# Quadcopter with satellite-free navigation module

**Who and why**
- Research groups and aircraft developers test flight where satellite positioning is jammed or missing.
- They need a ready-to-fly quadcopter with a downward-looking visual-inertial navigation module, which they can also take off and try on other aircraft.

**What it must do**
- Navigate without satellites from 30 to 200 m above ground, at up to 15 m/s.
- Carry a satellite receiver and compass as a reference.
- Send steady forward video, levelled through 45° of roll each way, with pitch from straight down to 30° up.
- Carry 0.5 kg of customer equipment, out of the module's view.

**Targets**
- Ready to fly without payload: 2.8 kg at most.
- Hover without payload: 12 minutes or more.
- Short bursts of lift: at least 1.5 times the weight with payload.
- Size with propellers fitted: within 700 x 700 x 250 mm, for the vehicle's load shelf.
- Downward sensors: at least 25 mm above flat ground.
- Navigation module off in five minutes with one hex key, without opening the aircraft.

**Must fit**
- Customer equipment: four M3 screws on a 30.5 mm square.
- Customers' chargers and packs: XT60 plug.
- Autopilot set-up: an ordinary USB-C lead, with the aircraft closed.

**Environment**
- Outdoors, dry weather, 0 to 40 °C, landing on short grass.

**Volume and cost**
- 200 a year.
- Parts and assembly: €2,500 at most, with all tooling written off in the first year.

Processes and suppliers are open.

# The design

**What the shelf and the plug allow**

I start with the rotors, because the 700 mm shelf limits them. The battery and housing sit between the rotors, so I keep each blade tip 48 mm from the centre line. Twelve-inch propellers would then span 2 x (48 + 305) = 706 mm, which is too wide. Ten-inch ones on motors 350 mm apart across and 310 mm fore and aft span 604 x 564 mm, and pass about 17 mm from the housing's rear corner.

My first mass budget of 2,200 g is too low: the parts I choose add up to about 2,500 g. The spec carries that figure, and I size on it: 6.1 N per rotor in hover. I take 0.11 N m at 5,800 rpm, which is 67 W per shaft, or 267 W in all. At 75% efficiency that is 16 A from 22.2 V, and the electronics add about 1.3 A.

The XT60 plug carries 30 A continuously. With 0.5 kg on board, hover rises to 16 x 1.2^1.5 = 21 A, plus electronics. A four-cell pack would need about 33 A for the same power, so I use six cells. A 5,200 mAh pack of 760 g, with 80% of its charge used, gives 4.16 Ah / 17.3 A = 14 minutes. At the same energy per gram, 8,000 mAh would bring the aircraft to 2.9 kg, and 4,000 mAh would only just reach 12 minutes when new.

The payload hangs under the tail, 90 mm behind the centre, and moves the centre of mass 15 mm back. Each rear rotor then lifts 8.1 N and needs about 0.14 N m. The bought 3115 motors give 0.2 N m continuously and 0.6 N m for seconds. Propellers are a stock size, since moulds for two hands would not pay at this volume.

**One arm, four corners**

A moulded body with integral arms would be light, but it needs large tooling for 200 aircraft. I clamp four flat arms between two flat plates instead. One arm shape serves every corner, turned over on two of them.

At full thrust a motor pulls 35 N. The arm is 6 mm thick and 17 mm wide, and stands 154 mm out of its clamp. In aluminium it bends 35 x 154³ / (3 x 69,000 x 306) = 2.0 mm if taken as 17 mm wide throughout; the wider root brings that down a little. Where it narrows, 110 mm from the motor, the stress is 3,850 / 102 = 38 MPa, and across the outer screws' holes 5,620 / 107 = 53 MPa, so stiffness governs.

Carbon laminate of similar stiffness would save about 215 g on the arms and the two clamping plates. The mass limit doesn't require that and the cost aim speaks against it, so these pieces are routed 6061-T6, anodised. The roof, the module's bracket and the gimbal's plates carry little, and are phenolic laminate at about half the density.

Three M3 screws hold each arm in 3.1 mm holes, 29 mm apart lengthwise, so they also aim it within about 0.2°. The main plate has windows fore and aft, but its waist, which takes the twist between front and rear arms, is whole. I estimate the first twisting mode near 45 Hz, well below the rotors' 97 Hz in hover; this needs a test.

**What goes above and what goes below**

The module needs the belly, so the battery goes on the roof, where two straps release it. Turned aluminium standoffs, 52 mm long, carry the roof over the speed controller, autopilot, regulator board and radio. The shells between cover the boards, guide the leads and hold the battery's socket. A pair of moulds at, say, €15,000 would put €75 on every aircraft in the first year, so the shells are sintered PA12 with 1.6 mm walls. The antenna's mast and shells are made the same way. A window in the side passes the USB-C plug.

The compass shares the satellite antenna's disc, about 190 mm from the middle of the speed controller. Main leads 10 mm apart with 16 A make 2e-7 x 16 x 0.01 / 0.19² = 0.9 µT there, against some 50 µT from the earth. The nylon mast adds nothing magnetic.

The legs are 72 mm long. Belly plate, bracket and module take 2.5 + 4 + 37.3 mm of that, which leaves 28.2 mm under the ranger. Each leg is turned nylon with a flanged brass insert. The screw clamps the flange against the arm, so the plastic carries no preload.

The rod antennas hang under the rear arms, with their hinges 36 mm up. Drooping by 7.6°, they would end only 8 mm above the ground, where even short grass touches them. So they are set level, which leaves 72 - 2 - 34 - 6.4 = 29.6 mm.

**Seeing the ground at 15 m/s**

At 30 m, a 66° lens over 1,600 pixels sees 24 mm per pixel. In a 1 ms exposure the aircraft moves 15 mm, which is acceptable. A rolling shutter that reads a frame in 15 ms would skew it by 225 mm, or nine pixels, so I buy a global-shutter sensor. One pulse triggers the exposure and marks the inertial sample.

Image sensor and inertial sensor are screwed to the same solid seat in the module's case. On the circuit board the inertial sensor would move with every bend of the board. Case, lid and ranger hood are milled aluminium: no casting tool to write off, and a path for heat. The 5 W processor presses a soft pad against a pedestal in the lid.

The bracket stays on the module. Four M3 screws beyond the module's ends release both from below, and the plug's latch is within a finger's reach in the side wall.

**A steady view ahead**

The aircraft can turn its own nose, so the gimbal has only roll and pitch and saves a motor above the camera. Each axis is direct drive, with 6 mN m continuous and 12 mN m peak. I estimate 1.3 mN m of imbalance in roll. Hard stops lie 5° beyond each end of travel, and the leads run through the hollow shafts.

About 51 g hangs on four silicone balls. At roughly 0.37 N/mm each it bounces at √(1,480 / 0.051) / 2π = 27 Hz, and passes about 8% of the 97 Hz vibration. The ball stiffness is an estimate to be tested.

**Keeping leads from being crossed**

Outside the gimbal and the module, every signal lead that also carries a supply has a different number of poles, so none latches in another's socket. Only the module's service socket has five poles like the gimbal's lead, whose free end is too short to reach it. The two gimbal motors' leads have like plugs, so these must be keyed or marked. The module's and gimbal's 12 V leads leave the housing, so each has its own 1 A electronic fuse. The satellite receiver's 5 V lead leaves it too, and needs a current limit that isn't in the model yet. Motor leads lie on the arms, with bullet plugs half-way, so a motor changes without soldering.

A short can set the pack alight, and stops the rotors anyway, so the red main lead runs through an 80 A fuse behind the battery's socket. Bursts of 60 A are three quarters of its rating. With some 0.02 Ω in pack and leads, a short draws about 25.2 / 0.02 = 1,260 A, and the fuse is bought to break 2,000 A. It is taped to a bridge across the rear shell, under the roof. Part of it lies 15 mm above the radio's fan, so the heat test has to cover that too.

**Putting it together**

Nuts and pillars are pressed into the plates first. The first arm is laid between the plates and the others slide in. Then come legs, motors, boards, shells, the main fuse and the roof with its gimbal and mast. The module is bolted on from below, and the propellers go on near the end.

**Check**

- Mass: met, about 2.5 kg against 2.8 kg.
- Hover: 14 minutes by calculation against 12; to be tested.
- Burst lift: 60 A for seconds gives about 58 N, twice the 29.4 N with payload; to be tested.
- Size: met, 604 x 564 x 213 mm against 700 x 700 x 250 mm.
- Sensor clearance: met, 28.2 mm at the ranger hood against 25 mm.
- Payload: met for 0.5 kg, on four M3 nuts in a 30.5 mm square, behind the camera's view.
- Gimbal travel: met in level flight, 45° each way, and 90° down to 30° up. Leaning 15° forward, it reaches only 15° above the horizon; the buyer has to be asked whether the travel must grow. Steadiness of the picture is to be tested, and so is how much of the guard's front bar it shows near 30° up.
- Navigation from 30 to 200 m at 15 m/s: not met at 200 m, else to be tested. The ranger is rated for exactly 200 m, so dark ground is the risk, and a 15° lean already takes 200 / cos 15° = 207 m. A longer-range one must replace it. Which one reaches well past 207 m over dark ground has to be worked out, and how large a hood it needs, clear of the camera's view and at least 25 mm above the ground.
- Satellite reference: fitted; compass error to be tested.
- Module removal: one 2 mm key, four screws and one plug, aircraft closed; the time is to be tested. Another aircraft needs M3 threads 12 x 115 mm apart, 12 V at 0.6 A and a serial port; to be tested.
- XT60 and USB-C: met, by an XT60E-M socket and a 14 x 8 mm window for plugs up to 12.35 x 6.5 mm.
- Short grass: to be tested. The lowest parts are the ranger hood, at 28.2 mm, and the level rod antennas, at 29.6 mm. The radio's reach with them level is to be tested too.
- 0 to 40 °C: to be tested. I estimate the 12 V converter at 105 °C in still air of 45 °C.
- Cost: not costed. Aluminium instead of carbon, one arm shape, printed shells and stock propellers serve it. Quotes, assembly time and tooling have to be added up before release.

Some weak spots stay open. The rod antennas' hinges hold by friction, so a knock can fold them down into the grass, and they need a look before each flight until locking hinges replace them. The roll motor clears the nose by about 1.8 mm; whether a hard landing closes that gap has to be worked out. Five small steel screws sit in the antenna's disc near the compass, whose calibration has to take out their field. An open main fuse means a crash. It doesn't cover the pack's own leads, nor a fault that draws less than 80 A. Whether the buyer takes these risks has still to be asked. Aluminium costs about two minutes of flight against carbon. A side blow of 250 N at a foot makes 5,000 / 39.5 = 127 MPa in the leg's thin lower end, above dry nylon's 80 MPa or so, and is also enough to pull out the insert, so the leg must be thicker and its insert hold more to bear it.

The model that follows still has the 200 m ranger, and needs the longer-range one before release.

design.py (build123d, millimetres) builds the pieces and their assembly, and ends with product, the parts list, where each made piece names the folder of its shop programs. Its other words: bodies: what moves as one, the first standing still; joins: how the copies of a body hold; joints: a tree, each at 0 in the pose drawn; cables: drawn only; order: each copy with the way it comes from, and how far; show: about six seconds of the product at work; in_place: wound, tied or threaded where it sits; yearly: how many are made in a year; spec: the ratings, loads, sizes and flows of such a product; drives: what moves each axis; tools: tool points with their payload; balances: it walks, flies, swims or balances. Part 1 of 3:

FILE: design.py
"""Ten-inch quadcopter with a visual-inertial navigation module under its belly. The nose points to -y."""
import math

from build123d import *


# ---- Airframe
MOTOR_X, MOTOR_Y, ARM_ANGLE = 175, 155, 35
ARM_LENGTH = MOTOR_X / math.cos(math.radians(ARM_ANGLE))
CORNERS = {"front left": (1, -1), "front right": (-1, -1), "rear right": (-1, 1), "rear left": (1, 1)}
LEG_LENGTH, LEG_TOP_D, LEG_FOOT_D = 72, 13, 5
LEG_COLLAR, LEG_WASHER_T = 6, 0.8
LEG_INSERT, LEG_FLANGE, LEG_BORE, FLANGE_SEAT_D = (5.6, 12), (9, 1), 13, 9.1  # hole and length of a flanged M4 insert, and its flange
ARM_T, ARM_W, ARM_ROOT_W, ARM_NOSE, ARM_GAP = 6, 17, 24, 27, 0.1
MAIN_T, BELLY_T, TOP_T, BRACKET_T, BODY_H = 3, 2.5, 2.5, 4, 52
ARM_Z = LEG_LENGTH
MAIN_Z = ARM_Z + ARM_T
DECK_Z = MAIN_Z + MAIN_T
TOP_Z = DECK_Z + BODY_H
ROOF_Z = TOP_Z + TOP_T
BELLY_Z = ARM_Z - BELLY_T
M2_CLEAR, M3_CLEAR, M4_CLEAR, M16_CLEAR = 2.4, 3.4, 4.5, 1.8
M3_CLOSE = 3.1  # the three screws of an arm are its dowels too, and aim it within 0.2 degrees
PRESS_NUT_HOLE, KNURL_D, KNURL_H, PRESS_NUT_D, PRESS_NUT_H = 4.2, 4.28, 1.5, 5.6, 1.5  # broaching nuts and pillars; the knurl is drawn at its mean diameter
M3_SINK, M3_FLUSH_HEAD, SMALL_PILOT = 6.8, 6.72, 1.3

# Places along an arm, measured outward from the motor's axis, and across it
LEG_AT, PLUG_AT, TIES_AT, SMA_AT = -50, -98, (-33, -77), (-61, -10)
INNER_BOLT = (24 - ARM_LENGTH, 0)
OUTER_BOLTS = [(53 - ARM_LENGTH, side * 6) for side in (1, -1)]
LOBE_END, LOBE_HALF = 60 - ARM_LENGTH, 14
ROOT_HOLE, ROOT_SLOT = (12 - ARM_LENGTH, 11), (39 - ARM_LENGTH, 20, 10)  # for lightness, between the plates
MOTOR_BOLT_CIRCLE, ARM_SHAFT_HOLE = 19, 8  # the 19 mm motor pattern, 4 x M3
SMA_HOLE, SMA_D, SMA_PITCH = 6.5, 6.35, 0.706  # SMA bulkhead, 1/4-36

# Housing, as half widths and places fore and aft
WALL, NOSE_Y, NOSE_HALF, NOSE_H, FACE_Y, SHOULDER_Y, SEAM_Y = 1.6, -155, 14, 16.5, -134, -128, -27
FOOT_HALF, WAIST_HALF, FLARE_Y, TAIL_Y, BODY_R = 35, 27.5, (43, 69), 123, 4
NOSE_SLOT, NOSE_SLOT_Z = (17.5, 3.8), 12.5
CHEEK_VENTS, CHEEK_VENT = (6, 11, 16, 21), (2.6, 5)
STANDOFF_D, STANDOFF_THREAD, STANDOFF_FLATS, FLATS_H, SLEEVE_D, SLEEVE_Z = 5, 10, 4, 6, 8.4, (36, 44)
END_STANDOFFS = [(side * x, y) for x, y in ((19, -122), (27, 115)) for side in (1, -1)]
LEAD_NOTCH, LEAD_NOTCH_Y = (18, 7), 55.5
FLOOR_HOLE, ROOF_HOLE, MODULE_LEAD_AT, GNSS_LEAD_AT = 10, 11, (-27, -118), (-7, -108)  # each passes the JST GH plug of its lead
INLET_Z, INLET_BODY, INLET_FLANGE, INLET_SCREWS, TAIL_PAD_T = 125, (15.8, 8.3, 14), (34, 15.8, 2.5), 25, 3.5  # XT60E-M panel socket
POWER_LEAD_D, PHASE_LEAD_D = 4.5, 3  # 12 and 16 AWG, in silicone
FUSE, FUSE_ENDS, FUSE_Y, BLACK_LEAD_X = (12.5, 41, 9.5), (7, 60), 71, -6  # in the red lead, with its two crimped terminals; the black lead passes beside it
BRIDGE, BRIDGE_Y, ROOF_VENT, ROOF_VENT_PITCH = (7, 4), 65, (32, 6), 12
USB_WINDOW = (14, 8, 1.5)  # passes the largest USB Type-C overmould, 12.35 x 6.5
PAYLOAD_Y, PAYLOAD_PITCH = 90, 30.5  # 4 x M3 under the tail, behind the downward camera's view
GIMBAL_LEAD_Z, NOSE_HOLE, NOSE_GROMMET_BORE = 113, 10, 3  # passes the plugs of the gimbal's two leads
# Windows for lightness and for air, as place fore and aft, width and length; the waist, which takes the twist, is left whole
FLOOR_WINDOWS, NOSE_WINDOW = [(-118, 26, 13), (-92, 54, 31), (90, 54, 20), (114.5, 42, 8)], [(11, -149), (26, -129)]
WINDOW_R, KEY_HOLE = 3, 6.5

# Battery
BATTERY, BATTERY_Y, BATTERY_R, PAD_T = (55, 148, 46.5), -6, 4, 2
BATTERY_Z = ROOF_Z + PAD_T
STRAP_W, STRAP_T, STRAPS_Y = 20, 1.4, (-16, 30)
XT60_AT, XT60_PITCH, BALANCE_AT = (39, 204, 129), 7.2, (28, 112, 165)
XT60_GRIP, XT60_NOSE = 8.2, (6.4, 13.7, 7.6)
LEAD_STRAP, LEAD_STRAP_AT = (10, 2.4), (-ROOF_VENT_PITCH / 2, 96)

# Boards in the housing
BOARD_T, STACK_PITCH, GROMMET_H, STACK_NUT_H, STACK_SPACER_H, PILLAR_H = 1.6, 30.5, 6, 2.4, 6, 6
ESC_Z = DECK_Z + STACK_NUT_H + (GROMMET_H - BOARD_T) / 2
PILOT_Z = ESC_Z + GROMMET_H + STACK_SPACER_H
ESC_SIZE, ESC_PADS, ESC_PAD_Y, ESC_SUPPLY_X = (44, 52), (16.6, 13, 9.4), 24, 4
ESC_MOUTH_X, THROTTLE_X, THROTTLE_LOOP = 18, 17, (24.5, 113)  # the throttle lead's sockets on speed controller and autopilot, and how far out and up it loops
PILOT_SIZE, PILOT_SOCKETS = 40, {"pilot": (5, -10), "gnss": (-5.6, -16), "telemetry": (5.6, 16), "control": (-5.6, 16)}
POWER_BOARD, POWER_Y, POWER_HOLES = (46, 54), -90, (38, 46)
POWER_SOCKETS = {"module": (-19, -8), "link": (-19, 8), "gimbal": (19, -8), "pilot": (19, 8)}
POWER_TONGUE = (30, 8)  # between the front standoffs, for the two current limiters
POWER_INLET, INLET_PITCH, INLET_PIN = (0, 22), 5, 1.8  # XT30
LINK_BOARD, LINK_Y, LINK_HOLES = (56, 40), 90, (48, 32)
LINK_SOCKETS = {"link": (-23, -6), "control": (-23, 6), "telemetry": (23, -6), "video": (23, 6)}
PILLAR_TOP = DECK_Z + PILLAR_H
GH_PITCH, GH_ENDS, GH_T, GH_H = 1.25, 3.2, 4.2, 7.2  # JST GH, mated
# No two leads that carry a supply have the same number of poles, so none latches in another's socket. Signal leads have the smaller JST SH
GH_POLES = {"link": 4, "gimbal": 5, "module": 6, "gnss": 7, "pilot": 8}
SH_PITCH, SH_ENDS, SH_T, SH_H, SH_POLES = 1, 2, 2.9, 6.3, {"control": 3, "telemetry": 4, "video": 6, "throttle": 8}

# ---- Motor, a bought 3115 outrunner; heights from the arm's top face
CAN_D, CAN_BORE, CAN_Z = 37.2, 35, 8
FOOT_H, FOOT_W, FOOT_D, FOOT_HUB_D, STEM_D = 5, 7, 26, 17, 15.5
STATOR_D, STATOR_Z, SLOTS, AIR_GAP = 31, (9.5, 24.5), 12, 0.25
CAP_TOP, CAP_RIM, CAP_SEAT_Z, CAP_WEB_Z, CAP_HUB_D = 31, 1.2, 32, 28.6, 11
CAP_WINDOWS, SERRATIONS, SERRATION_DEPTH = 6, 12, 0.3
SHAFT_D, SHAFT_Z, SHAFT_THREAD_Z, SHAFT_PLAY, END_RECESS = 5, (1, 51), 39, 0.03, (11, 3)
BULLET_D, BULLET_L, BULLET_PITCH, BOOT_L = 5.2, 15, 5.1, 6  # three 3.5 mm bullet pairs in their sleeves
PLUG_GROOVES, PLUG_GROOVE = (-3.5, 1, 3, 5), (0.6, 0.25)  # the seam between the two halves, and the grip ribs of the outer one
LEAD_IN = 0.3

# ---- Propeller, 10 x 5 inch; rows of radius, chord, blade angle, height, sweep and thickness
BLADES, HUB_D, HUB_H, HUB_BORE, HUB_DRAFT, BLADE_EDGE = 3, 13.6, 9, 5.1, 1, 0.7
BLADE_ROWS = [(3.5, 8, 30, 4.5, 0, 3.4), (14, 14, 32, 4.9, 0.3, 3), (28, 22, 28, 5.7, 1, 2.7), (45, 25.5, 22, 6.2, 1, 2.3),
              (65, 24, 17, 6.7, 0.7, 2), (85, 20, 13.5, 7.2, 0, 1.7), (105, 14.5, 11, 7.6, -1, 1.4), (119, 9, 9.5, 7.9, -2.5, 1.2),
              (126.8, 3, 9, 8, -4.5, 1)]
BLADE_ANGLES = {"front left": 49, "front right": 14, "rear right": 63, "rear left": 79}

# ---- Navigation module; heights down from its top face
MODULE_W, MODULE_L, MODULE_H, MODULE_R, MODULE_Y = 62, 92, 37.3, 3, -3
MODULE_Z = BELLY_Z - BRACKET_T
CASE_DEPTH, CHIN_DEPTH, CHIN_Y, CASE_WALL, SCALLOP, SCALLOP_Z = 19, 23.3, -10, 1, 5.8, -11
LID_T, LID_SKIN, LID_LIP, LID_PLAY, LID_BOSS_Z, LID_BOSS_D = 4, 1, 1, 0.1, -5.6, 6
FLOOR_Z, CARRIER_Z, SENSOR_Z, POCKET_R, BOSS_D = CASE_WALL - CASE_DEPTH, -11.5, -15, 2.2, 5
MODULE_BOLTS, BRACKET_BOLTS = ([(a * x, b * y) for a in (1, -1) for b in (1, -1)] for x, y in ((21, 25), (6, 57.5)))
CASE_SCREWS = [(a * (MODULE_W / 2 - 3.1), b * (MODULE_L / 2 - 3.1)) for a in (1, -1) for b in (1, -1)]
CARRIER, CARRIER_SCREWS = (58, 77), [(a * 22, y) for a in (1, -1) for y in (-15, 32)]
# Each socket stands on a tongue of the board, out in the case's wall, so that a finger reaches the plug's latch
CARRIER_SOCKETS, SOCKET_TONGUE, SOCKET_NOTCH, SOCKET_SILL, CASE_THREAD = {"aircraft": -29, "service": 8}, 13, 14.5, CARRIER_Z - 0.3, 5.6
SERVICE_POLES = GH_POLES["module"] - 1  # too narrow for the aircraft's 12 V plug
SOCKET_MOUTH, RIBBON_SOCKETS = 0.6 - MODULE_W / 2, {"camera": 0, "ranger": 16, "imu": -16}
PROCESSOR, PROCESSOR_Y, CHIP, CHIP_TOP, GAP_PAD_T = 36, 9, 15, 2.8, 2  # the lid squeezes the pad by a quarter
LENS_Y, LENS_D, LENS_OUT, LENS_THREAD, LENS_PITCH = -35, 17, 9.7, 12, 0.5  # M12 x 0.5 board lens
FOCUS_TRAVEL = 0.8
SENSOR_BOARD, SENSOR_SCREW_X = (24, 17, 1), 9.5
TURRET, TURRET_R = (15.5, 27), 2
TURRET_AT = ((MODULE_W - TURRET[0]) / 2, (TURRET[1] - MODULE_L) / 2)
TURRET_SCREWS, TURRET_BORE = [(-1, -10.2), (-1, 10.2)], (4.2, 6)
RANGER, RANGER_PLAY, RANGER_EYE, RANGER_EYES = (10, 13), 0.1, 5, 6.4
IMU_AT, IMU_BOARD, IMU_SCREW_X = (-21.2, -33), (15, 10, 1), 5  # screwed to the image sensor's own seat, so that their calibration holds
CHIN_POCKET, CHIN_POCKET_Z = (26, 14), -21.7

# ---- Gimbal; its axes cross at EYE
EYE = Vector(0, -176, 105.5)
ROLL_RANGE, PITCH_RANGE, OVERRUN = (-45, 45), (-90, 30), 5  # the hard stops lie OVERRUN beyond each end
BARREL_D, BARREL_X, BARREL_WALL, BARREL_END_R, HOOD_X = 21, (-21, 12.5), 1.2, 7.5, -13.2
BARREL_RINGS, RING_W, RING_DEPTH = (-12.2, -10.2, 10), 0.8, 0.3
BEZEL_D, BEZEL_Y, EYE_D, HOOD_PLAY = 15, -12, 9.5, 0.25
CAMERA, CAMERA_SEAT_Y, CAMERA_ROOM, CAMERA_GLAND = (14, 13, 9), 3, 17, (2.4, 0.6)
HOOD_SCREWS, CAMERA_SCREWS = ([(x, side * 4.5) for side in (1, -1)] for x in (-10.5, 0))
COOLING_SLOTS, COOLING_SLOT_W = (-6.8, -3.6, 3.6, 6.8), 2
DISC_X, DISC_T, COLLAR_BORE, COLLAR_L = 10.5, 1.6, 16, 3.6  # the pitch motor's seat, sunk into the barrel's end
PANCAKE_D, PANCAKE_H, PANCAKE_BASE, PANCAKE_BELL, PANCAKE_BOLT, HOLLOW = 15, 7, 2.5, 4.3, 4.8, 3
SMALL_CLEAR, SMALL_BORE = 1.9, (3.4, 1.5)  # for M1.6 and 1.7 screws, and their heads
YOKE_T, YOKE_X, YOKE_Y, YOKE_NECK, YOKE_BLEND, YOKE_R = 3.5, DISC_X + PANCAKE_H, 11.5, 10, 4.2, 3
YOKE_SIDE, YOKE_BACK = YOKE_X + YOKE_T, YOKE_Y + YOKE_T
YOKE_TAIL, STOP_X, STOP_Y = 13, 13.5, 8.5
# The leads are loose bundles of 42 AWG micro-coax: 20 strands to the camera, 10 to each motor. Their plugs, 1.9 x 1 across, thread endwise through the hollow shafts
CAMERA_LEAD_D, MOTOR_LEAD_D, LEAD_HOLE, BUSH_BORE, BUSH_FLANGE = 1.3, 0.9, 5, 4.4, (5.5, 0.3)
CHANNEL_W, CHANNEL_FLOOR, CHANNEL_CORNER, TAPE = 2.8, 0.8, (16, 10), (6, 0.2)
SHEET_T, BEND_R, HANGER_Y = 1.5, 1.5, YOKE_BACK + PANCAKE_H
HANGER_W, HANGER_FLANGE, HANGER_BOARD_X, HANGER_SCREWS = 29, 12, 11, [(side * 7, EYE.Y + HANGER_Y + 8.5) for side in (1, -1)]
GIMBAL_PLATE_T, GUARD_Z, POST_H, STATOR_WASHER_T = 2, 116.5, 5, 0.3
DAMPER_PLATE_Z = GUARD_Z + GIMBAL_PLATE_T + POST_H
SHELF_T, SHELF_Y, SHELF_HALF, SHELF_TONGUE = 3, -185, 23.5, 14
SHELF_Z = TOP_Z - SHELF_T
DAMPER_H = SHELF_Z - DAMPER_PLATE_Z - GIMBAL_PLATE_T
# The dampers stand in a diamond round the gimbal's centre of mass, so that all four share its weight
DAMPER_Y, DAMPER_REACH, DAMPER_D, DAMPER_NECK, DAMPER_EAR = -165, (19, 21), 9.5, 5, 4.5
DAMPER_WALL, DAMPER_SEAT, DAMPER_BORE, DAMPER_BARB = 0.5, (6.2, 0.5), 3.2, 1.1
DAMPERS = [*((side * DAMPER_REACH[0], DAMPER_Y) for side in (1, -1)), *((0, DAMPER_Y + side * DAMPER_REACH[1]) for side in (-1, 1))]
GIMBAL_HALF, POST_X = 26, 23.3
POSTS = [(side * POST_X, y) for y in (-178, -146) for side in (1, -1)]
GUARD_PINS = [(side * POST_X, -186) for side in (1, -1)]
DRIVER_GAP, DRIVER_BOARD, DRIVER_RISE = 3, (35, 13, 1), 2  # the board stays 3 mm clear of the nose, for the dampers' travel
DRIVER_WINDOW, DRIVER_PLUG_Z = (9, 6), 0.5
DRIVER_SOCKETS = {"camera": (7.5, 0.5, 7), "pitch": (-7.5, -1.5, 4), "roll": (-7.5, 3, 4)}  # micro-coax sockets of 0.25 mm pitch, as place across, height and length

# ---- Satellite antenna; mast rows of height, place fore and aft, width and depth
DISC_D, DISC_Y, DISC_Z, DOME_H, DISH_H, DISC_WALL = 50, -153.5, 203.5, 9, 7.5, 1.4
DISC_SCREW_R, DISH_SCREWS = 17, [(3.5, 4), (-3.5, 4)]
MAST_Y, MAST_FOOT, MAST_BOLTS = -125, (26, 15, 4.5), [(9, -122), (-9, -122)]
MAST_ROWS = [(3.5, 0, 10, 10), (10, -0.5, 8.5, 8.5), (26, -3.5, 7.5, 7.5), (41, -10.5, 7, 7.5), (54.5, -20.5, 7, 8.5)]
MAST_HEAD, MAST_R, MAST_INSERT, MAST_BORE = 20, 3, (3, 3), 3.5

# ---- Rod antennas
ROD_HINGE, ROD_LENGTH, ROD_DROOP, ROD_SPLAY, ROD_D = 34, 192, 0, 2.2, 12.4  # level, to stay out of the grass


# ---- Helpers
def outline(points, r, z=0):
    """A face through (x, y) or (x, y, radius) with rounded corners."""
    if sum(a[0] * b[1] - a[1] * b[0] for a, b in zip(points, [*points[1:], points[0]])) < 0:
        points = points[::-1]
    corners, arcs = [Vector(p[0], p[1]) for p in points], []
    for k, corner in enumerate(corners):
        before, after = (corner - corners[k - 1]).normalized(), (corners[(k + 1) % len(corners)] - corner).normalized()
        back = (points[k][2] if len(points[k]) > 2 else r) * math.tan(math.radians(before.get_angle(after)) / 2)
        arcs.append((corner - before * back, corner + after * back, before))
    with BuildSketch(Plane.XY.offset(z)) as sketch:
        with BuildLine():
            for (begin, end, tangent), following in zip(arcs, arcs[1:] + arcs[:1]):
                TangentArc(begin, end, tangent=tangent)
                Line(end, following[0])
        make_face()
    return sketch.sketch.face()


def both_sides(half):
    return [*half, *((-p[0], *p[1:]) for p in reversed(half))]


def all_round(quarter):
    """An outline from its front left quarter."""
    return both_sides([*quarter, *((p[0], -p[1], *p[2:]) for p in reversed(quarter))])


def turned(points):
    """The half section of a round piece, from (radius, height)."""
    with BuildSketch(Plane.XZ) as sketch:
        with BuildLine():
            Polyline(points, close=True)
        make_face()
    return sketch.sketch


def on_arm(corner, along, across=0):
    """The place in plan of a point of the arm at that corner."""
    c, s = math.cos(math.radians(ARM_ANGLE)), math.sin(math.radians(ARM_ANGLE))
    return corner[0] * (MOTOR_X + along * c - across * s), corner[1] * (MOTOR_Y + along * s + across * c)


def arm_place(corner, along=0, across=0, z=MAIN_Z):
    heading = math.degrees(math.atan2(corner[1] * math.sin(math.radians(ARM_ANGLE)), corner[0] * math.cos(math.radians(ARM_ANGLE))))
    return Location((*on_arm(corner, along, across), z), heading)


def rectangle_of(size, y=0):
    return [(a * size[0] / 2, y + b * size[1] / 2) for a in (1, -1) for b in (1, -1)]


def power_socket(name):
    return POWER_SOCKETS[name][0], POWER_Y + POWER_SOCKETS[name][1]


UP = (Align.CENTER, Align.CENTER, Align.MIN)
DOWN = (Align.CENTER, Align.CENTER, Align.MAX)
FRONT_LEFT = CORNERS["front left"]
INNER_BOLTS_XY = [on_arm(c, *INNER_BOLT) for c in CORNERS.values()]
OUTER_BOLTS_XY = [on_arm(c, *p) for c in CORNERS.values() for p in OUTER_BOLTS]
STANDOFFS = INNER_BOLTS_XY + END_STANDOFFS
STACK = rectangle_of((STACK_PITCH, STACK_PITCH))
PILLARS = rectangle_of(POWER_HOLES, POWER_Y) + rectangle_of(LINK_HOLES, LINK_Y)
LID_BOLTS = [(x, y - MODULE_Y) for x, y in MODULE_BOLTS]
CHIN_SCREWS = [(TURRET_AT[0] + x, TURRET_AT[1] + y) for x, y in TURRET_SCREWS]
SENSOR_SCREWS = [(side * SENSOR_SCREW_X, LENS_Y) for side in (1, -1)] + [(IMU_AT[0] + side * IMU_SCREW_X, IMU_AT[1]) for side in (1, -1)]
PAYLOAD_BOLTS = rectangle_of((PAYLOAD_PITCH, PAYLOAD_PITCH), PAYLOAD_Y)
DISC_SCREWS = [(DISC_SCREW_R * math.cos(math.radians(a)), DISC_SCREW_R * math.sin(math.radians(a))) for a in (30, 150, 270)]


def lobe(corner):
    """The tongue of a plate that clamps one arm, from its fore or aft side round to its waist side."""
    inward = (FOOT_HALF - on_arm(FRONT_LEFT, LOBE_END, -LOBE_HALF)[0]) / math.cos(math.radians(ARM_ANGLE))
    return [(*on_arm(corner, LOBE_END, LOBE_HALF), 3), (*on_arm(corner, LOBE_END, -LOBE_HALF), 3), on_arm(corner, LOBE_END + inward, -LOBE_HALF)]


# ---- Airframe
def make_arm():
    """One arm serves all four corners, turned over on two of them. The roots butt together on the centre line."""
    root, neck, slant = ARM_ROOT_W / 2, ARM_W / 2, math.tan(math.radians(ARM_ANGLE))
    butt = ARM_GAP - ARM_LENGTH
    pad = [(-20, neck, 8), (-9, 15, 5), (0, 12.5, 5), (9, 15, 4), (15, 6.5, 5), (ARM_NOSE, 3, 2.5)]
    plain_side = [(butt + root * slant, root, 2), (LOBE_END + 4, root, 20), (PLUG_AT - 12, neck, 20),
                  (LEG_AT - 9, neck, 6), (LEG_AT, neck + 3, 8), (LEG_AT + 9, neck, 6), *pad]
    socket_side = [(butt - root * slant, root, 2), (LOBE_END + 4, root, 20), (PLUG_AT - 12, neck, 20),
                   (SMA_AT[0] - 10, neck, 3), (SMA_AT[0] - 5, 17, 6), (SMA_AT[0] + 5, 17, 6), (LEG_AT + 4, neck, 6), *pad]
    with BuildPart() as arm:
        extrude(outline([*((x, -y, r) for x, y, r in socket_side), *reversed(plain_side)], 3), ARM_T)
        with Locations(INNER_BOLT, *OUTER_BOLTS):
            Hole(M3_CLOSE / 2)
        with Locations((LEG_AT, 0)):
            Hole(M4_CLEAR / 2)
        with PolarLocations(MOTOR_BOLT_CIRCLE / 2, 4, 45):
            Hole(M3_CLEAR / 2)
        Hole(ARM_SHAFT_HOLE / 2)
        with Locations(SMA_AT):
            Hole(SMA_HOLE / 2)
        with Locations((ROOT_HOLE[0], 0)):
            Hole(ROOT_HOLE[1] / 2)
        with BuildSketch(), Locations((ROOT_SLOT[0], 0)):
            SlotOverall(*ROOT_SLOT[1:])
        extrude(amount=ARM_T, mode=Mode.SUBTRACT)
    return arm.part


def windows(rows):
    with BuildSketch() as sketch:
        for y, width, length in rows:
            with Locations((0, y)):
                RectangleRounded(width, length, WINDOW_R)
    return sketch.sketch


def make_main_plate():
    shoulder = (FOOT_HALF, on_arm(FRONT_LEFT, LOBE_END, LOBE_HALF)[1] + 4)
    half = [(NOSE_HALF, NOSE_Y, 2), (FOOT_HALF, SHOULDER_Y), (*shoulder, 2), *lobe(FRONT_LEFT),
            *reversed(lobe(CORNERS["rear left"])), (FOOT_HALF, -shoulder[1], 2), (FOOT_HALF, TAIL_Y)]
    with BuildPart() as plate:
        extrude(outline(both_sides(half), BODY_R), MAIN_T)
        with Locations(*END_STANDOFFS, *STACK):
            Hole(M3_CLEAR / 2)
        with Locations(*INNER_BOLTS_XY):
            Hole(M3_CLOSE / 2)
        with Locations(*OUTER_BOLTS_XY, *PILLARS, *PAYLOAD_BOLTS):
            Hole(PRESS_NUT_HOLE / 2)
        with Locations(MODULE_LEAD_AT):
            Hole(FLOOR_HOLE / 2)
        extrude(windows(FLOOR_WINDOWS), MAIN_T, mode=Mode.SUBTRACT)
        extrude(outline(both_sides(NOSE_WINDOW), WINDOW_R), MAIN_T, mode=Mode.SUBTRACT)
    return plate.part


def make_belly_plate():
    """A closed skin between the front and rear arms; a key reaches the stack's screws through four holes."""
    with BuildPart() as plate:
        extrude(outline(all_round([on_arm(FRONT_LEFT, LOBE_END - 26, LOBE_HALF), *lobe(FRONT_LEFT)]), 6), BELLY_T)
        with Locations(*INNER_BOLTS_XY, *OUTER_BOLTS_XY):
            Hole(M3_CLOSE / 2)
        with Locations(*BRACKET_BOLTS):
            Hole(PRESS_NUT_HOLE / 2)
        with Locations(*STACK):
            Hole(KEY_HOLE / 2)
    return plate.part


def make_module_bracket():
    """Stays on the module, and holds it clear of the arm screws' heads; the screws in its two tongues are undone from below."""
    with BuildPart() as bracket:
        extrude(outline(all_round([(11, -62), (11, -31), (28, -31)]), 4), BRACKET_T)
        with BuildSketch():
            RectangleRounded(30, 40, 4)
        extrude(amount=BRACKET_T, mode=Mode.SUBTRACT)
        with Locations(*((x, y, BRACKET_T) for x, y in MODULE_BOLTS)):
            CounterSinkHole(M3_CLEAR / 2, M3_SINK / 2, counter_sink_angle=90)
        with Locations(*BRACKET_BOLTS):
            Hole(M3_CLEAR / 2)
    return bracket.part


def make_top_plate():
    """Roof of the housing and seat of the battery."""
    half = [(NOSE_HALF, FACE_Y, 2), (WAIST_HALF, SHOULDER_Y), (WAIST_HALF, FLARE_Y[0], 10), (FOOT_HALF, FLARE_Y[1], 10), (FOOT_HALF, TAIL_Y)]
    with BuildPart() as plate:
        extrude(outline(both_sides(half), BODY_R), TOP_T)
        with Locations(*((x, y, TOP_T) for x, y in STANDOFFS)):  # flush, so that no head can press into the battery
            CounterSinkHole(M3_CLEAR / 2, M3_SINK / 2, counter_sink_angle=90)
        with Locations(*MAST_BOLTS):
            Hole(M3_CLEAR / 2)
        with Locations(GNSS_LEAD_AT):
            Hole(ROOF_HOLE / 2)
        with BuildSketch():  # warm air leaves over the radio
            with Locations((0, LINK_Y)), GridLocations(ROOF_VENT_PITCH, 0, 3, 1):
                SlotOverall(*ROOF_VENT, rotation=90)
        extrude(amount=TOP_T, mode=Mode.SUBTRACT)
    return plate.part


def leg_profile():
    return [(0, 0), (LEG_FOOT_D / 2 - 0.5, 0), (LEG_FOOT_D / 2, 0.5), (LEG_TOP_D / 2, LEG_LENGTH - LEG_COLLAR), (LEG_TOP_D / 2, LEG_LENGTH), (0, LEG_LENGTH)]


def make_leg():
    """The screw clamps the insert's flange against the arm, so the nylon carries no preload: 1.5 N m gives 39 MPa on 48 mm2. A side blow of 250 N at the foot pulls it out."""
    with BuildPart() as leg:
        revolve(turned(leg_profile()), Axis.Z)
        with Locations((0, 0, LEG_LENGTH)):
            CounterBoreHole(LEG_INSERT[0] / 2, FLANGE_SEAT_D / 2, LEG_FLANGE[1], LEG_BORE)
    return leg.part


def make_standoff():
    with BuildPart() as post:
        Cylinder(STANDOFF_D / 2, BODY_H, align=UP)
        chamfer(post.edges().filter_by(GeomType.CIRCLE), LEAD_IN)
        with Locations(Plane.XY.offset(BODY_H), -Plane.XY):
            Hole(1.5, STANDOFF_THREAD)
        with Locations((0, 0, BODY_H / 2)), GridLocations(0, STANDOFF_FLATS + STANDOFF_D, 1, 2):  # for a spanner
            Box(STANDOFF_D, STANDOFF_D, FLATS_H, mode=Mode.SUBTRACT)
    return post.part


def front_level(z, nose_y, nose_half, inset=0):
    side = FOOT_HALF + (WAIST_HALF - FOOT_HALF) * z / BODY_H - inset
    return outline(both_sides([(nose_half - inset / 2, nose_y + inset, 2), (side, SHOULDER_Y + inset * 0.8, BODY_R - inset), (side, SEAM_Y - inset, 0.6)]), 0, z)


def sleeves(places, reach):
    """Rings that slide over the standoffs, each on a rib that runs out to the side wall"""
    with BuildSketch(Plane.XY.offset(SLEEVE_Z[0])) as sketch:
        for x, y in places:
            with Locations(((x + math.copysign(reach, x)) / 2, y)):
                Rectangle(reach - abs(x), 2)
        with Locations(*places):
            Circle(SLEEVE_D / 2)
            Circle(STANDOFF_D / 2 + 0.35, mode=Mode.SUBTRACT)
    return sketch.sketch


def make_front_shell():
    """Walls that lean inward, and a low wedge of a nose under the gimbal."""
    outside = [(0, NOSE_Y, NOSE_HALF), (NOSE_H - 1.2, NOSE_Y + 1.8, NOSE_HALF - 1.2), (NOSE_H, NOSE_Y + 3.5, NOSE_HALF - 1.2),
               (NOSE_H + 1, NOSE_Y + 11, NOSE_HALF - 1), (NOSE_H + 6, FACE_Y, NOSE_HALF), (BODY_H, FACE_Y, NOSE_HALF)]
    inside = [(-1, NOSE_Y, NOSE_HALF), (NOSE_H - 1.8, NOSE_Y + 1.8, NOSE_HALF - 1.2), (NOSE_H - 0.8, NOSE_Y + 10, NOSE_HALF - 1),
              (NOSE_H + 5, FACE_Y, NOSE_HALF), (BODY_H + 1, FACE_Y, NOSE_HALF)]
    cheek = Vector(FOOT_HALF - NOSE_HALF - 1, SHOULDER_Y - NOSE_Y - 1.5).normalized()
    with BuildPart() as shell:
        loft([front_level(*row) for row in outside], ruled=True)
        loft([front_level(*row, WALL) for row in inside], ruled=True, mode=Mode.SUBTRACT)
        extrude(sleeves([p for p in STANDOFFS if p[1] < 0], WAIST_HALF + 0.9), SLEEVE_Z[1] - SLEEVE_Z[0])
        with Locations((0, SEAM_Y, BODY_H / 2)):
            Box(2 * WAIST_HALF - 7, 4 * WALL, BODY_H, mode=Mode.SUBTRACT)
        with BuildSketch(Plane.XZ.offset(-NOSE_Y)):
            with Locations((0, NOSE_SLOT_Z)):
                SlotOverall(*NOSE_SLOT)
        extrude(amount=-5, mode=Mode.SUBTRACT)
        for side in (1, -1):
            with BuildSketch(Plane((side * (NOSE_HALF - 1), NOSE_Y + 1.5, NOSE_SLOT_Z + 0.5), (side * cheek.X, cheek.Y, 0), (side * cheek.Y, -cheek.X, 0))):
                with Locations(*((along, 0) for along in CHEEK_VENTS)):
                    SlotOverall(CHEEK_VENT[1], CHEEK_VENT[0], rotation=90)
            extrude(amount=3.5, both=True, mode=Mode.SUBTRACT)
        with BuildSketch(Plane.XZ.offset(-FACE_Y)):
            with Locations((0, GIMBAL_LEAD_Z - DECK_Z)):
                Circle(NOSE_HOLE / 2)
            with Locations((0, BODY_H)):
                Rectangle(2 * SHELF_TONGUE + 2, 2 * SHELF_T + 0.6)
        extrude(amount=3, both=True, mode=Mode.SUBTRACT)
        with BuildSketch(Plane.YZ):
            with Locations((-LEAD_NOTCH_Y, 0)):
                RectangleRounded(LEAD_NOTCH[0], 2 * LEAD_NOTCH[1], 2)
        extrude(amount=FOOT_HALF + 1, both=True, mode=Mode.SUBTRACT)
    return shell.part


def make_rear_shell():
    """A waist under the battery's straps that flares out round the radio."""
    def plan(inset, front):
        return outline(both_sides([(WAIST_HALF - inset, front, 0.4), (WAIST_HALF - inset, FLARE_Y[0], 10), (FOOT_HALF - inset, FLARE_Y[1], 10),
                                   (FOOT_HALF - inset, TAIL_Y - inset, BODY_R - inset)]), 0)
    with BuildPart() as shell:
        extrude(plan(0, SEAM_Y + 0.4), BODY_H)
        extrude(plan(WALL, SEAM_Y - 2), BODY_H, mode=Mode.SUBTRACT)
        extrude(sleeves([p for p in INNER_BOLTS_XY if p[1] > 0], WAIST_HALF), SLEEVE_Z[1] - SLEEVE_Z[0])
        extrude(sleeves([p for p in END_STANDOFFS if p[1] > 0], FOOT_HALF - 1), SLEEVE_Z[1] - SLEEVE_Z[0])
        with Locations((0, SEAM_Y + 2, SLEEVE_Z[1])):  # ties the two walls
            Box(2 * WAIST_HALF - WALL, 2, 5, align=DOWN)
        with BuildSketch(Plane.YZ):
            with Locations((LEAD_NOTCH_Y, 0)):
                RectangleRounded(LEAD_NOTCH[0], 2 * LEAD_NOTCH[1], 2)
            with Locations(*((y, BODY_H) for y in STRAPS_Y)):
                Rectangle(STRAP_W + 2, 2 * STRAP_T + 1)
        extrude(amount=FOOT_HALF + 1, both=True, mode=Mode.SUBTRACT)
        with BuildSketch(Plane.XY.offset(INLET_Z - FUSE[2] / 2 - DECK_Z)):  # a bridge on which the main fuse and the black lead lie
            with Locations((0, BRIDGE_Y)):
                Rectangle(2 * FOOT_HALF, BRIDGE[0])
            add(plan(WALL / 2, SEAM_Y), mode=Mode.INTERSECT)
        extrude(amount=-BRIDGE[1])
        with Locations((0, TAIL_Y - TAIL_PAD_T / 2, BODY_H)):  # takes the push of the battery's plug
            Box(2 * WAIST_HALF, TAIL_PAD_T, 20, align=DOWN)
        with BuildSketch(Plane.XZ.offset(-TAIL_Y)):  # vents, and a notch that the socket lifts out of with its leads
            with Locations((0, 18)), GridLocations(7, 0, 6, 1):
                SlotOverall(22, 3, rotation=90)
            with Locations((0, INLET_Z - DECK_Z)), GridLocations(INLET_SCREWS, 0, 2, 1):
                Circle(M3_CLEAR / 2)
            with Locations((0, BODY_H)):
                Rectangle(INLET_BODY[0] + 0.6, 2 * (TOP_Z - INLET_Z) + INLET_BODY[1] + 0.6)
        extrude(amount=TAIL_PAD_T, mode=Mode.SUBTRACT)
        with BuildSketch(Plane.YZ.offset(-WAIST_HALF)):  # for the autopilot's USB-C plug
            with Locations((0, PILOT_Z - DECK_Z + 3.2)):
                RectangleRounded(*USB_WINDOW)
        extrude(amount=WALL, mode=Mode.SUBTRACT)
    return shell.part


def make_battery_pad():
    with BuildPart() as pad:
        with BuildSketch():
            RectangleRounded(BATTERY[0] - 3, BATTERY[1] - 8, 4)
            with Locations(*((x, y - BATTERY_Y) for x, y in INNER_BOLTS_XY)):
                Circle(3.5, mode=Mode.SUBTRACT)
        extrude(amount=PAD_T)
    return pad.part


# ---- Motor
def foot_outline():
    with BuildSketch() as sketch:
        Circle(FOOT_HUB_D / 2)
        for angle in (45, -45):
            SlotOverall(FOOT_D, FOOT_W, rotation=angle)
        fillet([v for v in sketch.vertices() if math.hypot(v.X, v.Y) < FOOT_HUB_D / 2 + 0.1], 2.2)
    return sketch.sketch


TOOTH_W, STATOR_HUB_R, SHOE_R = 2.2, 8.8, 14.4


def make_motor_base():
    """The motor's fixed part: a cross of four feet with M3 on a 19 mm circle, the stem and the stator's twelve teeth."""
    with BuildPart() as base:
        extrude(foot_outline(), FOOT_H)
        Cylinder(STEM_D / 2, STATOR_Z[0], align=UP)
        with BuildSketch(Plane.XY.offset(STATOR_Z[0])):
            Circle(STATOR_D / 2)
            Circle(SHOE_R, mode=Mode.SUBTRACT)
            with PolarLocations(STATOR_D / 2, SLOTS, 180 / SLOTS):
                Rectangle(4, 1.6, mode=Mode.SUBTRACT)
            with PolarLocations((STATOR_HUB_R + SHOE_R) / 2, SLOTS):
                Rectangle(SHOE_R - STATOR_HUB_R + 1, TOOTH_W)
            Circle(STATOR_HUB_R)
        extrude(amount=STATOR_Z[1] - STATOR_Z[0])
        Hole(SHAFT_D / 2 + SHAFT_PLAY)
        Cylinder(END_RECESS[0] / 2, END_RECESS[1], align=UP, mode=Mode.SUBTRACT)
        with Locations((0, 0, FOOT_H)), PolarLocations(MOTOR_BOLT_CIRCLE / 2, 4, 45):
            Hole(1.5, FOOT_H)
    return base.part


def cap_window():
    return outline([(8.3, -2.6), (15.2, -6.4), (15.2, 6.4), (8.3, 2.6)], 1.8, CAP_WEB_Z)


def make_motor_bell():
    """The motor's turning part: the can with its magnets, a cap of six spokes whose serrated face drives the propeller, and the M5 shaft with its retainer."""
    rim, bore, magnets, shaft, groove = CAN_D / 2, CAN_BORE / 2, STATOR_D / 2 + AIR_GAP, SHAFT_D / 2, SERRATION_DEPTH * math.sqrt(2)
    retainer, hub = END_RECESS[1] - SHAFT_PLAY, STATOR_Z[1] + SHAFT_PLAY
    with BuildPart() as bell:
        revolve(turned([(0, hub), (CAP_HUB_D / 2, hub), (CAP_HUB_D / 2, CAP_WEB_Z), (magnets, CAP_WEB_Z), (magnets, STATOR_Z[0]), (bore, STATOR_Z[0]), (bore, CAN_Z),
                        (rim, CAN_Z), (rim, CAP_TOP - CAP_RIM), (rim - CAP_RIM, CAP_TOP), (HUB_D / 2 + 1, CAP_TOP), (HUB_D / 2, CAP_SEAT_Z), (0, CAP_SEAT_Z)]), Axis.Z)
        for k in range(CAP_WINDOWS):
            extrude(cap_window().rotate(Axis.Z, k * 360 / CAP_WINDOWS), CAP_SEAT_Z - CAP_WEB_Z, mode=Mode.SUBTRACT)
        with Locations((0, 0, CAP_SEAT_Z)), PolarLocations(HUB_D / 2 - 0.5, SERRATIONS):
            Box(6, groove, groove, rotation=(45, 0, 0), mode=Mode.SUBTRACT)
        revolve(turned([(0, SHAFT_Z[0]), (shaft, SHAFT_Z[0]), (shaft + 1, retainer - 0.5), (shaft + 1, retainer), (shaft, retainer),
                        (shaft, SHAFT_Z[1] - 0.5), (shaft - 0.5, SHAFT_Z[1]), (0, SHAFT_Z[1])]), Axis.Z)
    return bell.part


def make_winding():
    """Twelve coils, their connecting ring, and the lug from which the three leads leave."""
    height, inner, outer = STATOR_Z[1] - STATOR_Z[0], STATOR_HUB_R + 0.3, SHOE_R - 0.5
    with BuildPart() as coil:
        for r, thick in ((inner, 1.1), (outer, 2.3)):
            with BuildSketch(Plane.YZ.offset(r)):
                with Locations((0, height / 2)):
                    SlotOverall(height + 2 * thick + 0.8, TOOTH_W + 2 * thick, rotation=90)
        loft(ruled=True)
        with Locations((inner, 0, height / 2)):
            Box(2 * outer, TOOTH_W, height, mode=Mode.SUBTRACT)
    with BuildPart() as winding:
        with PolarLocations(0, SLOTS):
            add(coil.part)
        revolve(turned([(10.5, -2.8), (12.5, -2.8), (12.5, -1), (10.5, -1)]), Axis.Z)
        with Locations((-12.5, 0, -2.4)):
            Box(3, 9, 2, align=DOWN)
    return winding.part


# ---- Propeller
def blade_line(row, share):
    """Sweep and height of the blade's mean line, from the trailing edge (0) to the leading edge (1)."""
    _, chord, angle, height, sweep, _ = row
    along, camber = (share - 0.5) * chord, 0.14 * chord * share * (1 - share)
    return sweep + along * math.cos(math.radians(angle)), height + along * math.sin(math.radians(angle)) + camber


def blade_section(row, hand):
    """An aerofoil with a small land on each edge."""
    fullness = [(0, 0), (0.2, 0.45), (0.45, 0.85), (0.7, 1), (0.9, 0.65), (1, 0)]
    with BuildSketch(Plane.YZ.offset(row[0])) as section:
        with BuildLine():
            back, face = [Spline([(hand * blade_line(row, s)[0], blade_line(row, s)[1] + side * (BLADE_EDGE + (row[5] - BLADE_EDGE) * full) / 2)
                                  for s, full in fullness]) for side in (1, -1)]
            Line(back @ 0, face @ 0)
            Line(back @ 1, face @ 1)
        make_face()
    return section.sketch


def propeller(hand):
    """hand 1 turns anticlockwise, seen from above. The bore takes an M5 shaft."""
    lean = HUB_H / 2 * math.tan(math.radians(HUB_DRAFT))
    with BuildPart() as blade:
        loft([blade_section(row, hand) for row in BLADE_ROWS])
    with BuildPart() as prop:
        revolve(turned([(0, 0), (HUB_D / 2 - lean, 0), (HUB_D / 2, HUB_H / 2), (HUB_D / 2 - lean, HUB_H), (0, HUB_H)]), Axis.Z)
        with PolarLocations(0, BLADES):
            add(blade.part)
        Hole(HUB_BORE / 2)
    return prop.part


def make_anticlockwise_propeller():
    return propeller(1)


def make_clockwise_propeller():
    return propeller(-1)


# ---- Navigation module
def cavity(inset, z, pedestal=False):
    """The room in the case, which steps round the four corner screws, and below the sensors round the one seat that both stand on."""
    x, y = MODULE_W / 2 - inset, MODULE_L / 2 - inset
    corner = [(x - SCALLOP, -y), (x - SCALLOP, SCALLOP - y), (x, SCALLOP - y)]
    points = both_sides([*corner, *((a, -b) for a, b in reversed(corner))])
    if pedestal:
        points[-len(corner):] = [(-x, LENS_Y + 8), (SENSOR_BOARD[0] / 2 + 0.5, LENS_Y + 8), (SENSOR_BOARD[0] / 2 + 0.5, -y)]
    return outline(points, POCKET_R, z)


def scallops():
    """Reliefs for the corner screws' heads."""
    with BuildSketch() as sketch:
        with GridLocations(MODULE_W, MODULE_L, 2, 2):
            RectangleRounded(2 * SCALLOP, 2 * SCALLOP, 2.5)
    return sketch.sketch


def chin_pocket():
    """For lightness"""
    with BuildSketch(Plane.XY.offset(CHIN_POCKET_Z)) as sketch:
        with Locations((0, CHIN_Y - 8.5)):
            RectangleRounded(*CHIN_POCKET, POCKET_R)
    return sketch.sketch


def ranger_room(z):
    with BuildSketch(Plane.XY.offset(z)) as sketch:
        RectangleRounded(RANGER[0] + 2 * RANGER_PLAY, RANGER[1] + 2 * RANGER_PLAY, POCKET_R)
    return sketch.sketch


def make_module_case():
    with BuildPart() as case:
        with BuildSketch(Plane.XY.offset(-LID_T)):
            RectangleRounded(MODULE_W, MODULE_L, MODULE_R)
        extrude(amount=LID_T - CHIN_DEPTH)
        with Locations((0, CHIN_Y, -CASE_DEPTH)):
            Box(MODULE_W, MODULE_L, CHIN_DEPTH, align=(Align.CENTER, Align.MIN, Align.MAX), mode=Mode.SUBTRACT)
        extrude(scallops().moved(Pos(0, 0, SCALLOP_Z)), -CHIN_DEPTH, mode=Mode.SUBTRACT)
        extrude(cavity(CASE_WALL, SENSOR_Z), -SENSOR_Z, mode=Mode.SUBTRACT)
        extrude(cavity(CASE_WALL, FLOOR_Z, pedestal=True), -FLOOR_Z, mode=Mode.SUBTRACT)
        with Locations(*((x, y, FLOOR_Z) for x, y in CARRIER_SCREWS)):
            Cylinder(BOSS_D / 2, CARRIER_Z - FLOOR_Z, align=UP)
        extrude(chin_pocket(), FLOOR_Z - CHIN_POCKET_Z, mode=Mode.SUBTRACT)
        extrude(ranger_room(FLOOR_Z).moved(Pos(TURRET_AT)), -CHIN_DEPTH, mode=Mode.SUBTRACT)
        with Locations(*((-MODULE_W / 2, y, SOCKET_SILL) for y in CARRIER_SOCKETS.values())):  # for two JST GH sockets
            Box(4 * CASE_WALL, SOCKET_NOTCH, -SOCKET_SILL, align=UP, mode=Mode.SUBTRACT)
        with Locations((0, LENS_Y)):
            Hole(LENS_THREAD / 2)
        with Locations(*CASE_SCREWS):
            Hole(M2_CLEAR / 2)
        with Locations(*CHIN_SCREWS):
            Hole(1)
        with Locations(*((x, y, CARRIER_Z) for x, y in CARRIER_SCREWS), *((x, y, SENSOR_Z) for x, y in SENSOR_SCREWS)):
            Hole(1, CASE_THREAD)
    return case.part


def lid_islands(z):
    """Four bosses for the bracket's screws, and the pedestal that takes the processor's heat"""
    with BuildSketch(Plane.XY.offset(z)) as sketch:
        with Locations(*LID_BOLTS):
            Circle(LID_BOSS_D / 2)
        with Locations((0, PROCESSOR_Y)):
            RectangleRounded(CHIP + 2, CHIP + 2, 2)
    return sketch.sketch


def make_module_lid():
    with BuildPart() as lid:
        with BuildSketch():
            RectangleRounded(MODULE_W, MODULE_L, MODULE_R)
        extrude(amount=-LID_T)
        chamfer(lid.faces().sort_by(Axis.Z)[-1].edges(), LEAD_IN)
        extrude(cavity(CASE_WALL + LID_PLAY, -LID_T), -LID_LIP)
        extrude(cavity(CASE_WALL + LID_PLAY + LID_LIP, -LID_SKIN), -LID_T, mode=Mode.SUBTRACT)
        extrude(lid_islands(-LID_SKIN), LID_BOSS_Z + LID_SKIN)
        with Locations(*LID_BOLTS):
            Hole(1.5)
        with Locations(*CASE_SCREWS):
            Hole(1)
    return lid.part


TURRET_H = MODULE_H - CHIN_DEPTH


def make_ranger_hood():
    with BuildPart() as hood:
        with BuildSketch():
            RectangleRounded(*TURRET, TURRET_R)
        extrude(amount=TURRET_H)
        chamfer(hood.faces().sort_by(Axis.Z)[0].edges(), LEAD_IN)
        extrude(ranger_room(CASE_WALL), TURRET_H, mode=Mode.SUBTRACT)
        with GridLocations(0, RANGER_EYES, 1, 2):
            Hole(RANGER_EYE / 2)
        with Locations(*(Plane((x, y, 0), z_dir=(0, 0, -1)) for x, y in TURRET_SCREWS)):
            CounterBoreHole(M2_CLEAR / 2, TURRET_BORE[0] / 2, TURRET_BORE[1])
    return hood.part


def make_imu_board():
    with BuildPart() as imu:
        with BuildSketch():
            RectangleRounded(*IMU_BOARD[:2], 1.5)
            with GridLocations(2 * IMU_SCREW_X, 0, 2, 1):
                Circle(1.1, mode=Mode.SUBTRACT)
        extrude(amount=IMU_BOARD[2])
        with Locations((0, 1, IMU_BOARD[2])):
            Box(3, 3, 0.9, align=UP)
        with Locations((0, -3.5, IMU_BOARD[2])):
            Box(6, 2.5, 1.2, align=UP)
    return imu.part


def board(size, holes, hole_d):
    with BuildPart() as blank:
        with BuildSketch():
            RectangleRounded(*size, 2)
            with Locations(*holes):
                Circle(hole_d / 2, mode=Mode.SUBTRACT)
        extrude(amount=BOARD_T)
    return blank.part


def make_carrier_board():
    x, y, wall, half = CARRIER[0] / 2, CARRIER[1] / 2, -MODULE_W / 2, SOCKET_TONGUE / 2
    tongues = [point for at in CARRIER_SOCKETS.values() for point in ((-x, at - half), (wall, at - half), (wall, at + half), (-x, at + half))]
    with BuildPart() as pcb:
        extrude(outline([(-x, -y, 2), *tongues, (-x, y, 2), (x, y, 2), (x, -y, 2)], 0.8), BOARD_T)
        with Locations(*CARRIER_SCREWS):
            Hole(1.1)
    return pcb.part


def make_power_board():
    x, y, tongue = POWER_BOARD[0] / 2, POWER_BOARD[1] / 2, POWER_TONGUE[0] / 2
    with BuildPart() as pcb:
        extrude(outline(both_sides([(tongue, -y - POWER_TONGUE[1]), (tongue, -y, 1), (x, -y), (x, y)]), 2), BOARD_T)
        with Locations(*rectangle_of(POWER_HOLES)):
            Hole(1.6)
        with Locations(POWER_INLET), GridLocations(INLET_PITCH, 0, 2, 1):
            Hole(INLET_PIN / 2)
    return pcb.part


def make_processor():
    with BuildPart() as som:
        Box(PROCESSOR, PROCESSOR, 1.2, align=UP)
        Box(CHIP, CHIP, CHIP_TOP, align=UP)
        with GridLocations(25, 0, 2, 1):
            Box(7, 13, 2.2, align=UP)
        with Locations((0, 13)):
            Box(11, 6, 2.1, align=UP)
    return som.part


def make_gap_pad():
    with BuildPart() as pad:
        Box(CHIP, CHIP, GAP_PAD_T, align=UP)
    return pad.part


def make_image_sensor():
    with BuildPart() as sensor:
        with BuildSketch():
            RectangleRounded(*SENSOR_BOARD[:2], 1.5)
            with GridLocations(2 * SENSOR_SCREW_X, 0, 2, 1):
                Circle(1.1, mode=Mode.SUBTRACT)
        extrude(amount=SENSOR_BOARD[2])
        Box(7, 7, 0.9, align=DOWN)
        with Locations((0, -4.5, SENSOR_BOARD[2])):
            Box(11, 3, 1.2, align=UP)
    return sensor.part

def make_module_lens():
    """Its shoulder stands off the case, so that it can be focused both ways."""
    r = LENS_D / 2
    with BuildPart() as lens:
        revolve(turned([(0, 5), (LENS_THREAD / 2, 5), (LENS_THREAD / 2, -FOCUS_TRAVEL), (r, -FOCUS_TRAVEL), (r, 0.7 - LENS_OUT), (r - 0.7, -LENS_OUT), (r - 1.8, -LENS_OUT),
                        (r - 2.6, 1 - LENS_OUT), (0, 0.3 - LENS_OUT)]), Axis.Z)
    return lens.part


def make_ranger():
    """Its board rests on the case's floor; sender and receiver look down through the hood."""
    length = MODULE_H + FLOOR_Z - CASE_WALL - 0.3
    with BuildPart() as ranger:
        with BuildSketch():
            RectangleRounded(*RANGER, POCKET_R)
        extrude(amount=-length)
        with Locations((-1, 0)):
            Box(RANGER[0] + 3, RANGER[1] - 1, 3, align=UP)
        with Locations((0, 0, -length)), GridLocations(0, RANGER_EYES, 1, 2):
            Cylinder(RANGER_EYE / 2 - 0.2, 1, align=DOWN)
    return ranger.part


# ---- Gimbal
def make_gimbal_shelf():
    """Its tongue lies under the top plate, where the mast's two screws clamp it."""
    half = [(DAMPER_EAR, DAMPERS[2][1] - DAMPER_EAR), (SHELF_HALF - 2, SHELF_Y), (SHELF_HALF + 1, DAMPER_Y, 10), (SHELF_HALF - 3, FACE_Y - 4),
            (SHELF_TONGUE, FACE_Y - 1, 2), (SHELF_TONGUE, MAST_BOLTS[0][1] + 6)]
    with BuildPart() as shelf:
        extrude(outline(both_sides(half), 3), SHELF_T)
        with Locations(*DAMPERS):
            Hole(DAMPER_NECK / 2)
        with Locations(*MAST_BOLTS):
            Hole(M3_CLEAR / 2)
    return shelf.part


def make_damper_plate():
    front, rear = DAMPERS[2][1], DAMPERS[3][1]
    with BuildPart() as plate:
        extrude(outline(both_sides([(DAMPER_EAR, front - DAMPER_EAR), (GIMBAL_HALF, -183), (GIMBAL_HALF, -142.5), (15, rear + DAMPER_EAR)]), 2.5), GIMBAL_PLATE_T)
        window = [(2, front + DAMPER_EAR), (5.5, EYE.Y - 8), (15.5, EYE.Y - 7.5), (13.5, -154)]  # the camera rolls up into it
        extrude(outline(both_sides(window), 2), GIMBAL_PLATE_T, mode=Mode.SUBTRACT)
        with Locations(*DAMPERS):
            Hole(DAMPER_NECK / 2)
        with Locations(*POSTS):
            Hole(1.1)
    return plate.part


def make_gimbal_guard():
    """A frame round the camera. Its rear bar carries the hanger, and a tongue that the yoke's neck or tail meets at each end of the roll."""
    stop, bar, tip = math.radians(ROLL_RANGE[1] + OVERRUN), EYE.Y + YOKE_BACK + 2, EYE.Y + YOKE_Y - 0.3
    tongue = (GUARD_Z - EYE.Z - YOKE_NECK / 2 / math.cos(stop)) / math.tan(stop)
    with BuildPart() as guard:
        extrude(outline(both_sides([(16, EYE.Y - 15), (GIMBAL_HALF, -189), (GIMBAL_HALF, -141)]), 2.5), GIMBAL_PLATE_T)
        extrude(outline(both_sides([(20.7, EYE.Y - 11.5), (20.7, bar), (tongue, bar), (tongue, tip, 0.3)]), 2), GIMBAL_PLATE_T, mode=Mode.SUBTRACT)
        with Locations(*POSTS, *GUARD_PINS, *HANGER_SCREWS):
            Hole(1.1)
    return guard.part


def angle_section(a, b):
    """The section of a bent sheet whose inner faces are the two axes, with legs of a and b."""
    with BuildSketch() as sketch:
        with BuildLine():
            FilletPolyline((a, 0), (0, 0), (0, b), radius=BEND_R)
            FilletPolyline((a, -SHEET_T), (-SHEET_T, -SHEET_T), (-SHEET_T, b), radius=BEND_R + SHEET_T)
            Line((a, 0), (a, -SHEET_T))
            Line((0, b), (-SHEET_T, b))
        make_face()
    return sketch.sketch


def yoke_leg(start, end):
    """The outline of one leg: a round seat for a motor, blended into the neck, which runs from start to end."""
    with BuildSketch() as sketch:
        Circle(PANCAKE_D / 2)
        with Locations(((start + end) / 2, 0)):
            Rectangle(end - start, YOKE_NECK)
        fillet([v for v in sketch.vertices() if abs(abs(v.Y) - YOKE_NECK / 2) < 0.01 and start + 0.01 < v.X < end - 0.01], YOKE_BLEND)
        if start:
            fillet(sketch.vertices().group_by(Axis.X)[0], BEND_R)
    return sketch.sketch


def channel(start, end):
    with BuildSketch() as sketch, Locations(((start + end) / 2, 0)):
        SlotCenterToCenter(end - start, CHANNEL_W)
    return sketch.sketch


def make_gimbal_yoke():
    """Carries the pitch motor on its side leg, and is screwed to the roll motor by its back leg. The tail is the roll stop, the shoulder in the corner the pitch stop.
    The leads lie in a channel in the outer faces, with a wall between them and the barrel, and bend on 4 mm into each shaft and round the corner."""
    back, side = Plane((0, YOKE_BACK, 0), (1, 0, 0), (0, 1, 0)), Plane.YZ.offset(YOKE_SIDE)
    with BuildPart() as yoke:
        extrude(back * yoke_leg(-YOKE_TAIL, YOKE_SIDE), -YOKE_T)
        extrude(side * yoke_leg(0, YOKE_BACK), -YOKE_T)
        with Locations((STOP_X, STOP_Y, 0)):
            Box(YOKE_X - STOP_X, YOKE_Y - STOP_Y, YOKE_NECK, align=(Align.MIN, Align.MIN, Align.CENTER))
        fillet(yoke.edges().filter_by(Axis.Z).group_by(Axis.X)[-1].sort_by(Axis.Y)[-1], YOKE_R)
        extrude(back * channel(0, YOKE_SIDE), CHANNEL_FLOOR - YOKE_T, mode=Mode.SUBTRACT)
        extrude(side * channel(0, YOKE_BACK), CHANNEL_FLOOR - YOKE_T, mode=Mode.SUBTRACT)
        extrude(back * channel(CHANNEL_CORNER[0], YOKE_SIDE), CHANNEL_CORNER[1] - YOKE_BACK, mode=Mode.SUBTRACT)
        with Locations(side):
            Hole(LEAD_HOLE / 2, YOKE_T)
        with Locations(side, Plane.XZ.offset(-YOKE_Y)), GridLocations(0, 2 * PANCAKE_BOLT, 1, 2):
            CounterBoreHole(M16_CLEAR / 2, SMALL_BORE[0] / 2, SMALL_BORE[1], YOKE_T)
    return yoke.part


def make_yoke_tape():
    """Closes the yoke's channel over the leads, from the roll motor's rim round to the pitch axis"""
    width, thick = TAPE
    begin, end = PANCAKE_D / 2 + 0.5, -LEAD_HOLE
    with BuildPart() as tape:
        with BuildSketch():
            with BuildLine():
                for grow in (0, thick):
                    FilletPolyline((begin, YOKE_BACK + grow), (YOKE_SIDE + grow, YOKE_BACK + grow), (YOKE_SIDE + grow, end), radius=YOKE_R + grow)
                Line((begin, YOKE_BACK), (begin, YOKE_BACK + thick))
                Line((YOKE_SIDE, end), (YOKE_SIDE + thick, end))
            make_face()
        extrude(amount=width / 2, both=True)
    return tape.part


HANGER_TOP, HANGER_DROP, HANGER_R = GUARD_Z - EYE.Z, 5, 2


def make_gimbal_hanger():
    """Hangs from the guard's rear bar, with the roll motor in front and the controller behind."""
    with BuildPart() as hanger:
        extrude(Plane((0, SHEET_T, HANGER_TOP - SHEET_T), (0, 1, 0), (-1, 0, 0)) * angle_section(HANGER_FLANGE - SHEET_T, HANGER_TOP - SHEET_T + HANGER_DROP),
                HANGER_W / 2, both=True)
        fillet(hanger.edges().filter_by(Axis.Y).group_by(Axis.Z)[0], HANGER_R)
        with BuildSketch(Plane.XZ):
            Circle(LEAD_HOLE / 2)
            with GridLocations(2 * PANCAKE_BOLT, 0, 2, 1):
                Circle(M16_CLEAR / 2)
            with GridLocations(2 * HANGER_BOARD_X, 0, 2, 1):
                Circle(M2_CLEAR / 2)
        extrude(amount=-SHEET_T, mode=Mode.SUBTRACT)
        with Locations(*((x, y - EYE.Y - HANGER_Y, HANGER_TOP) for x, y in HANGER_SCREWS)):
            Hole(M2_CLEAR / 2, SHEET_T)
    return hanger.part


def make_ribbon_bush():
    """Lines the hanger's hole"""
    with BuildPart() as bush:
        Cylinder(LEAD_HOLE / 2 - 0.05, SHEET_T, align=DOWN)
        Cylinder(BUSH_FLANGE[0] / 2, BUSH_FLANGE[1], align=UP)
        Hole(BUSH_BORE / 2)
    return bush.part


def barrel_rings():
    with BuildSketch() as sketch, Locations(*((x, BARREL_D / 2) for x in BARREL_RINGS)):
        Rectangle(RING_W, 2 * RING_DEPTH)
    return sketch.sketch
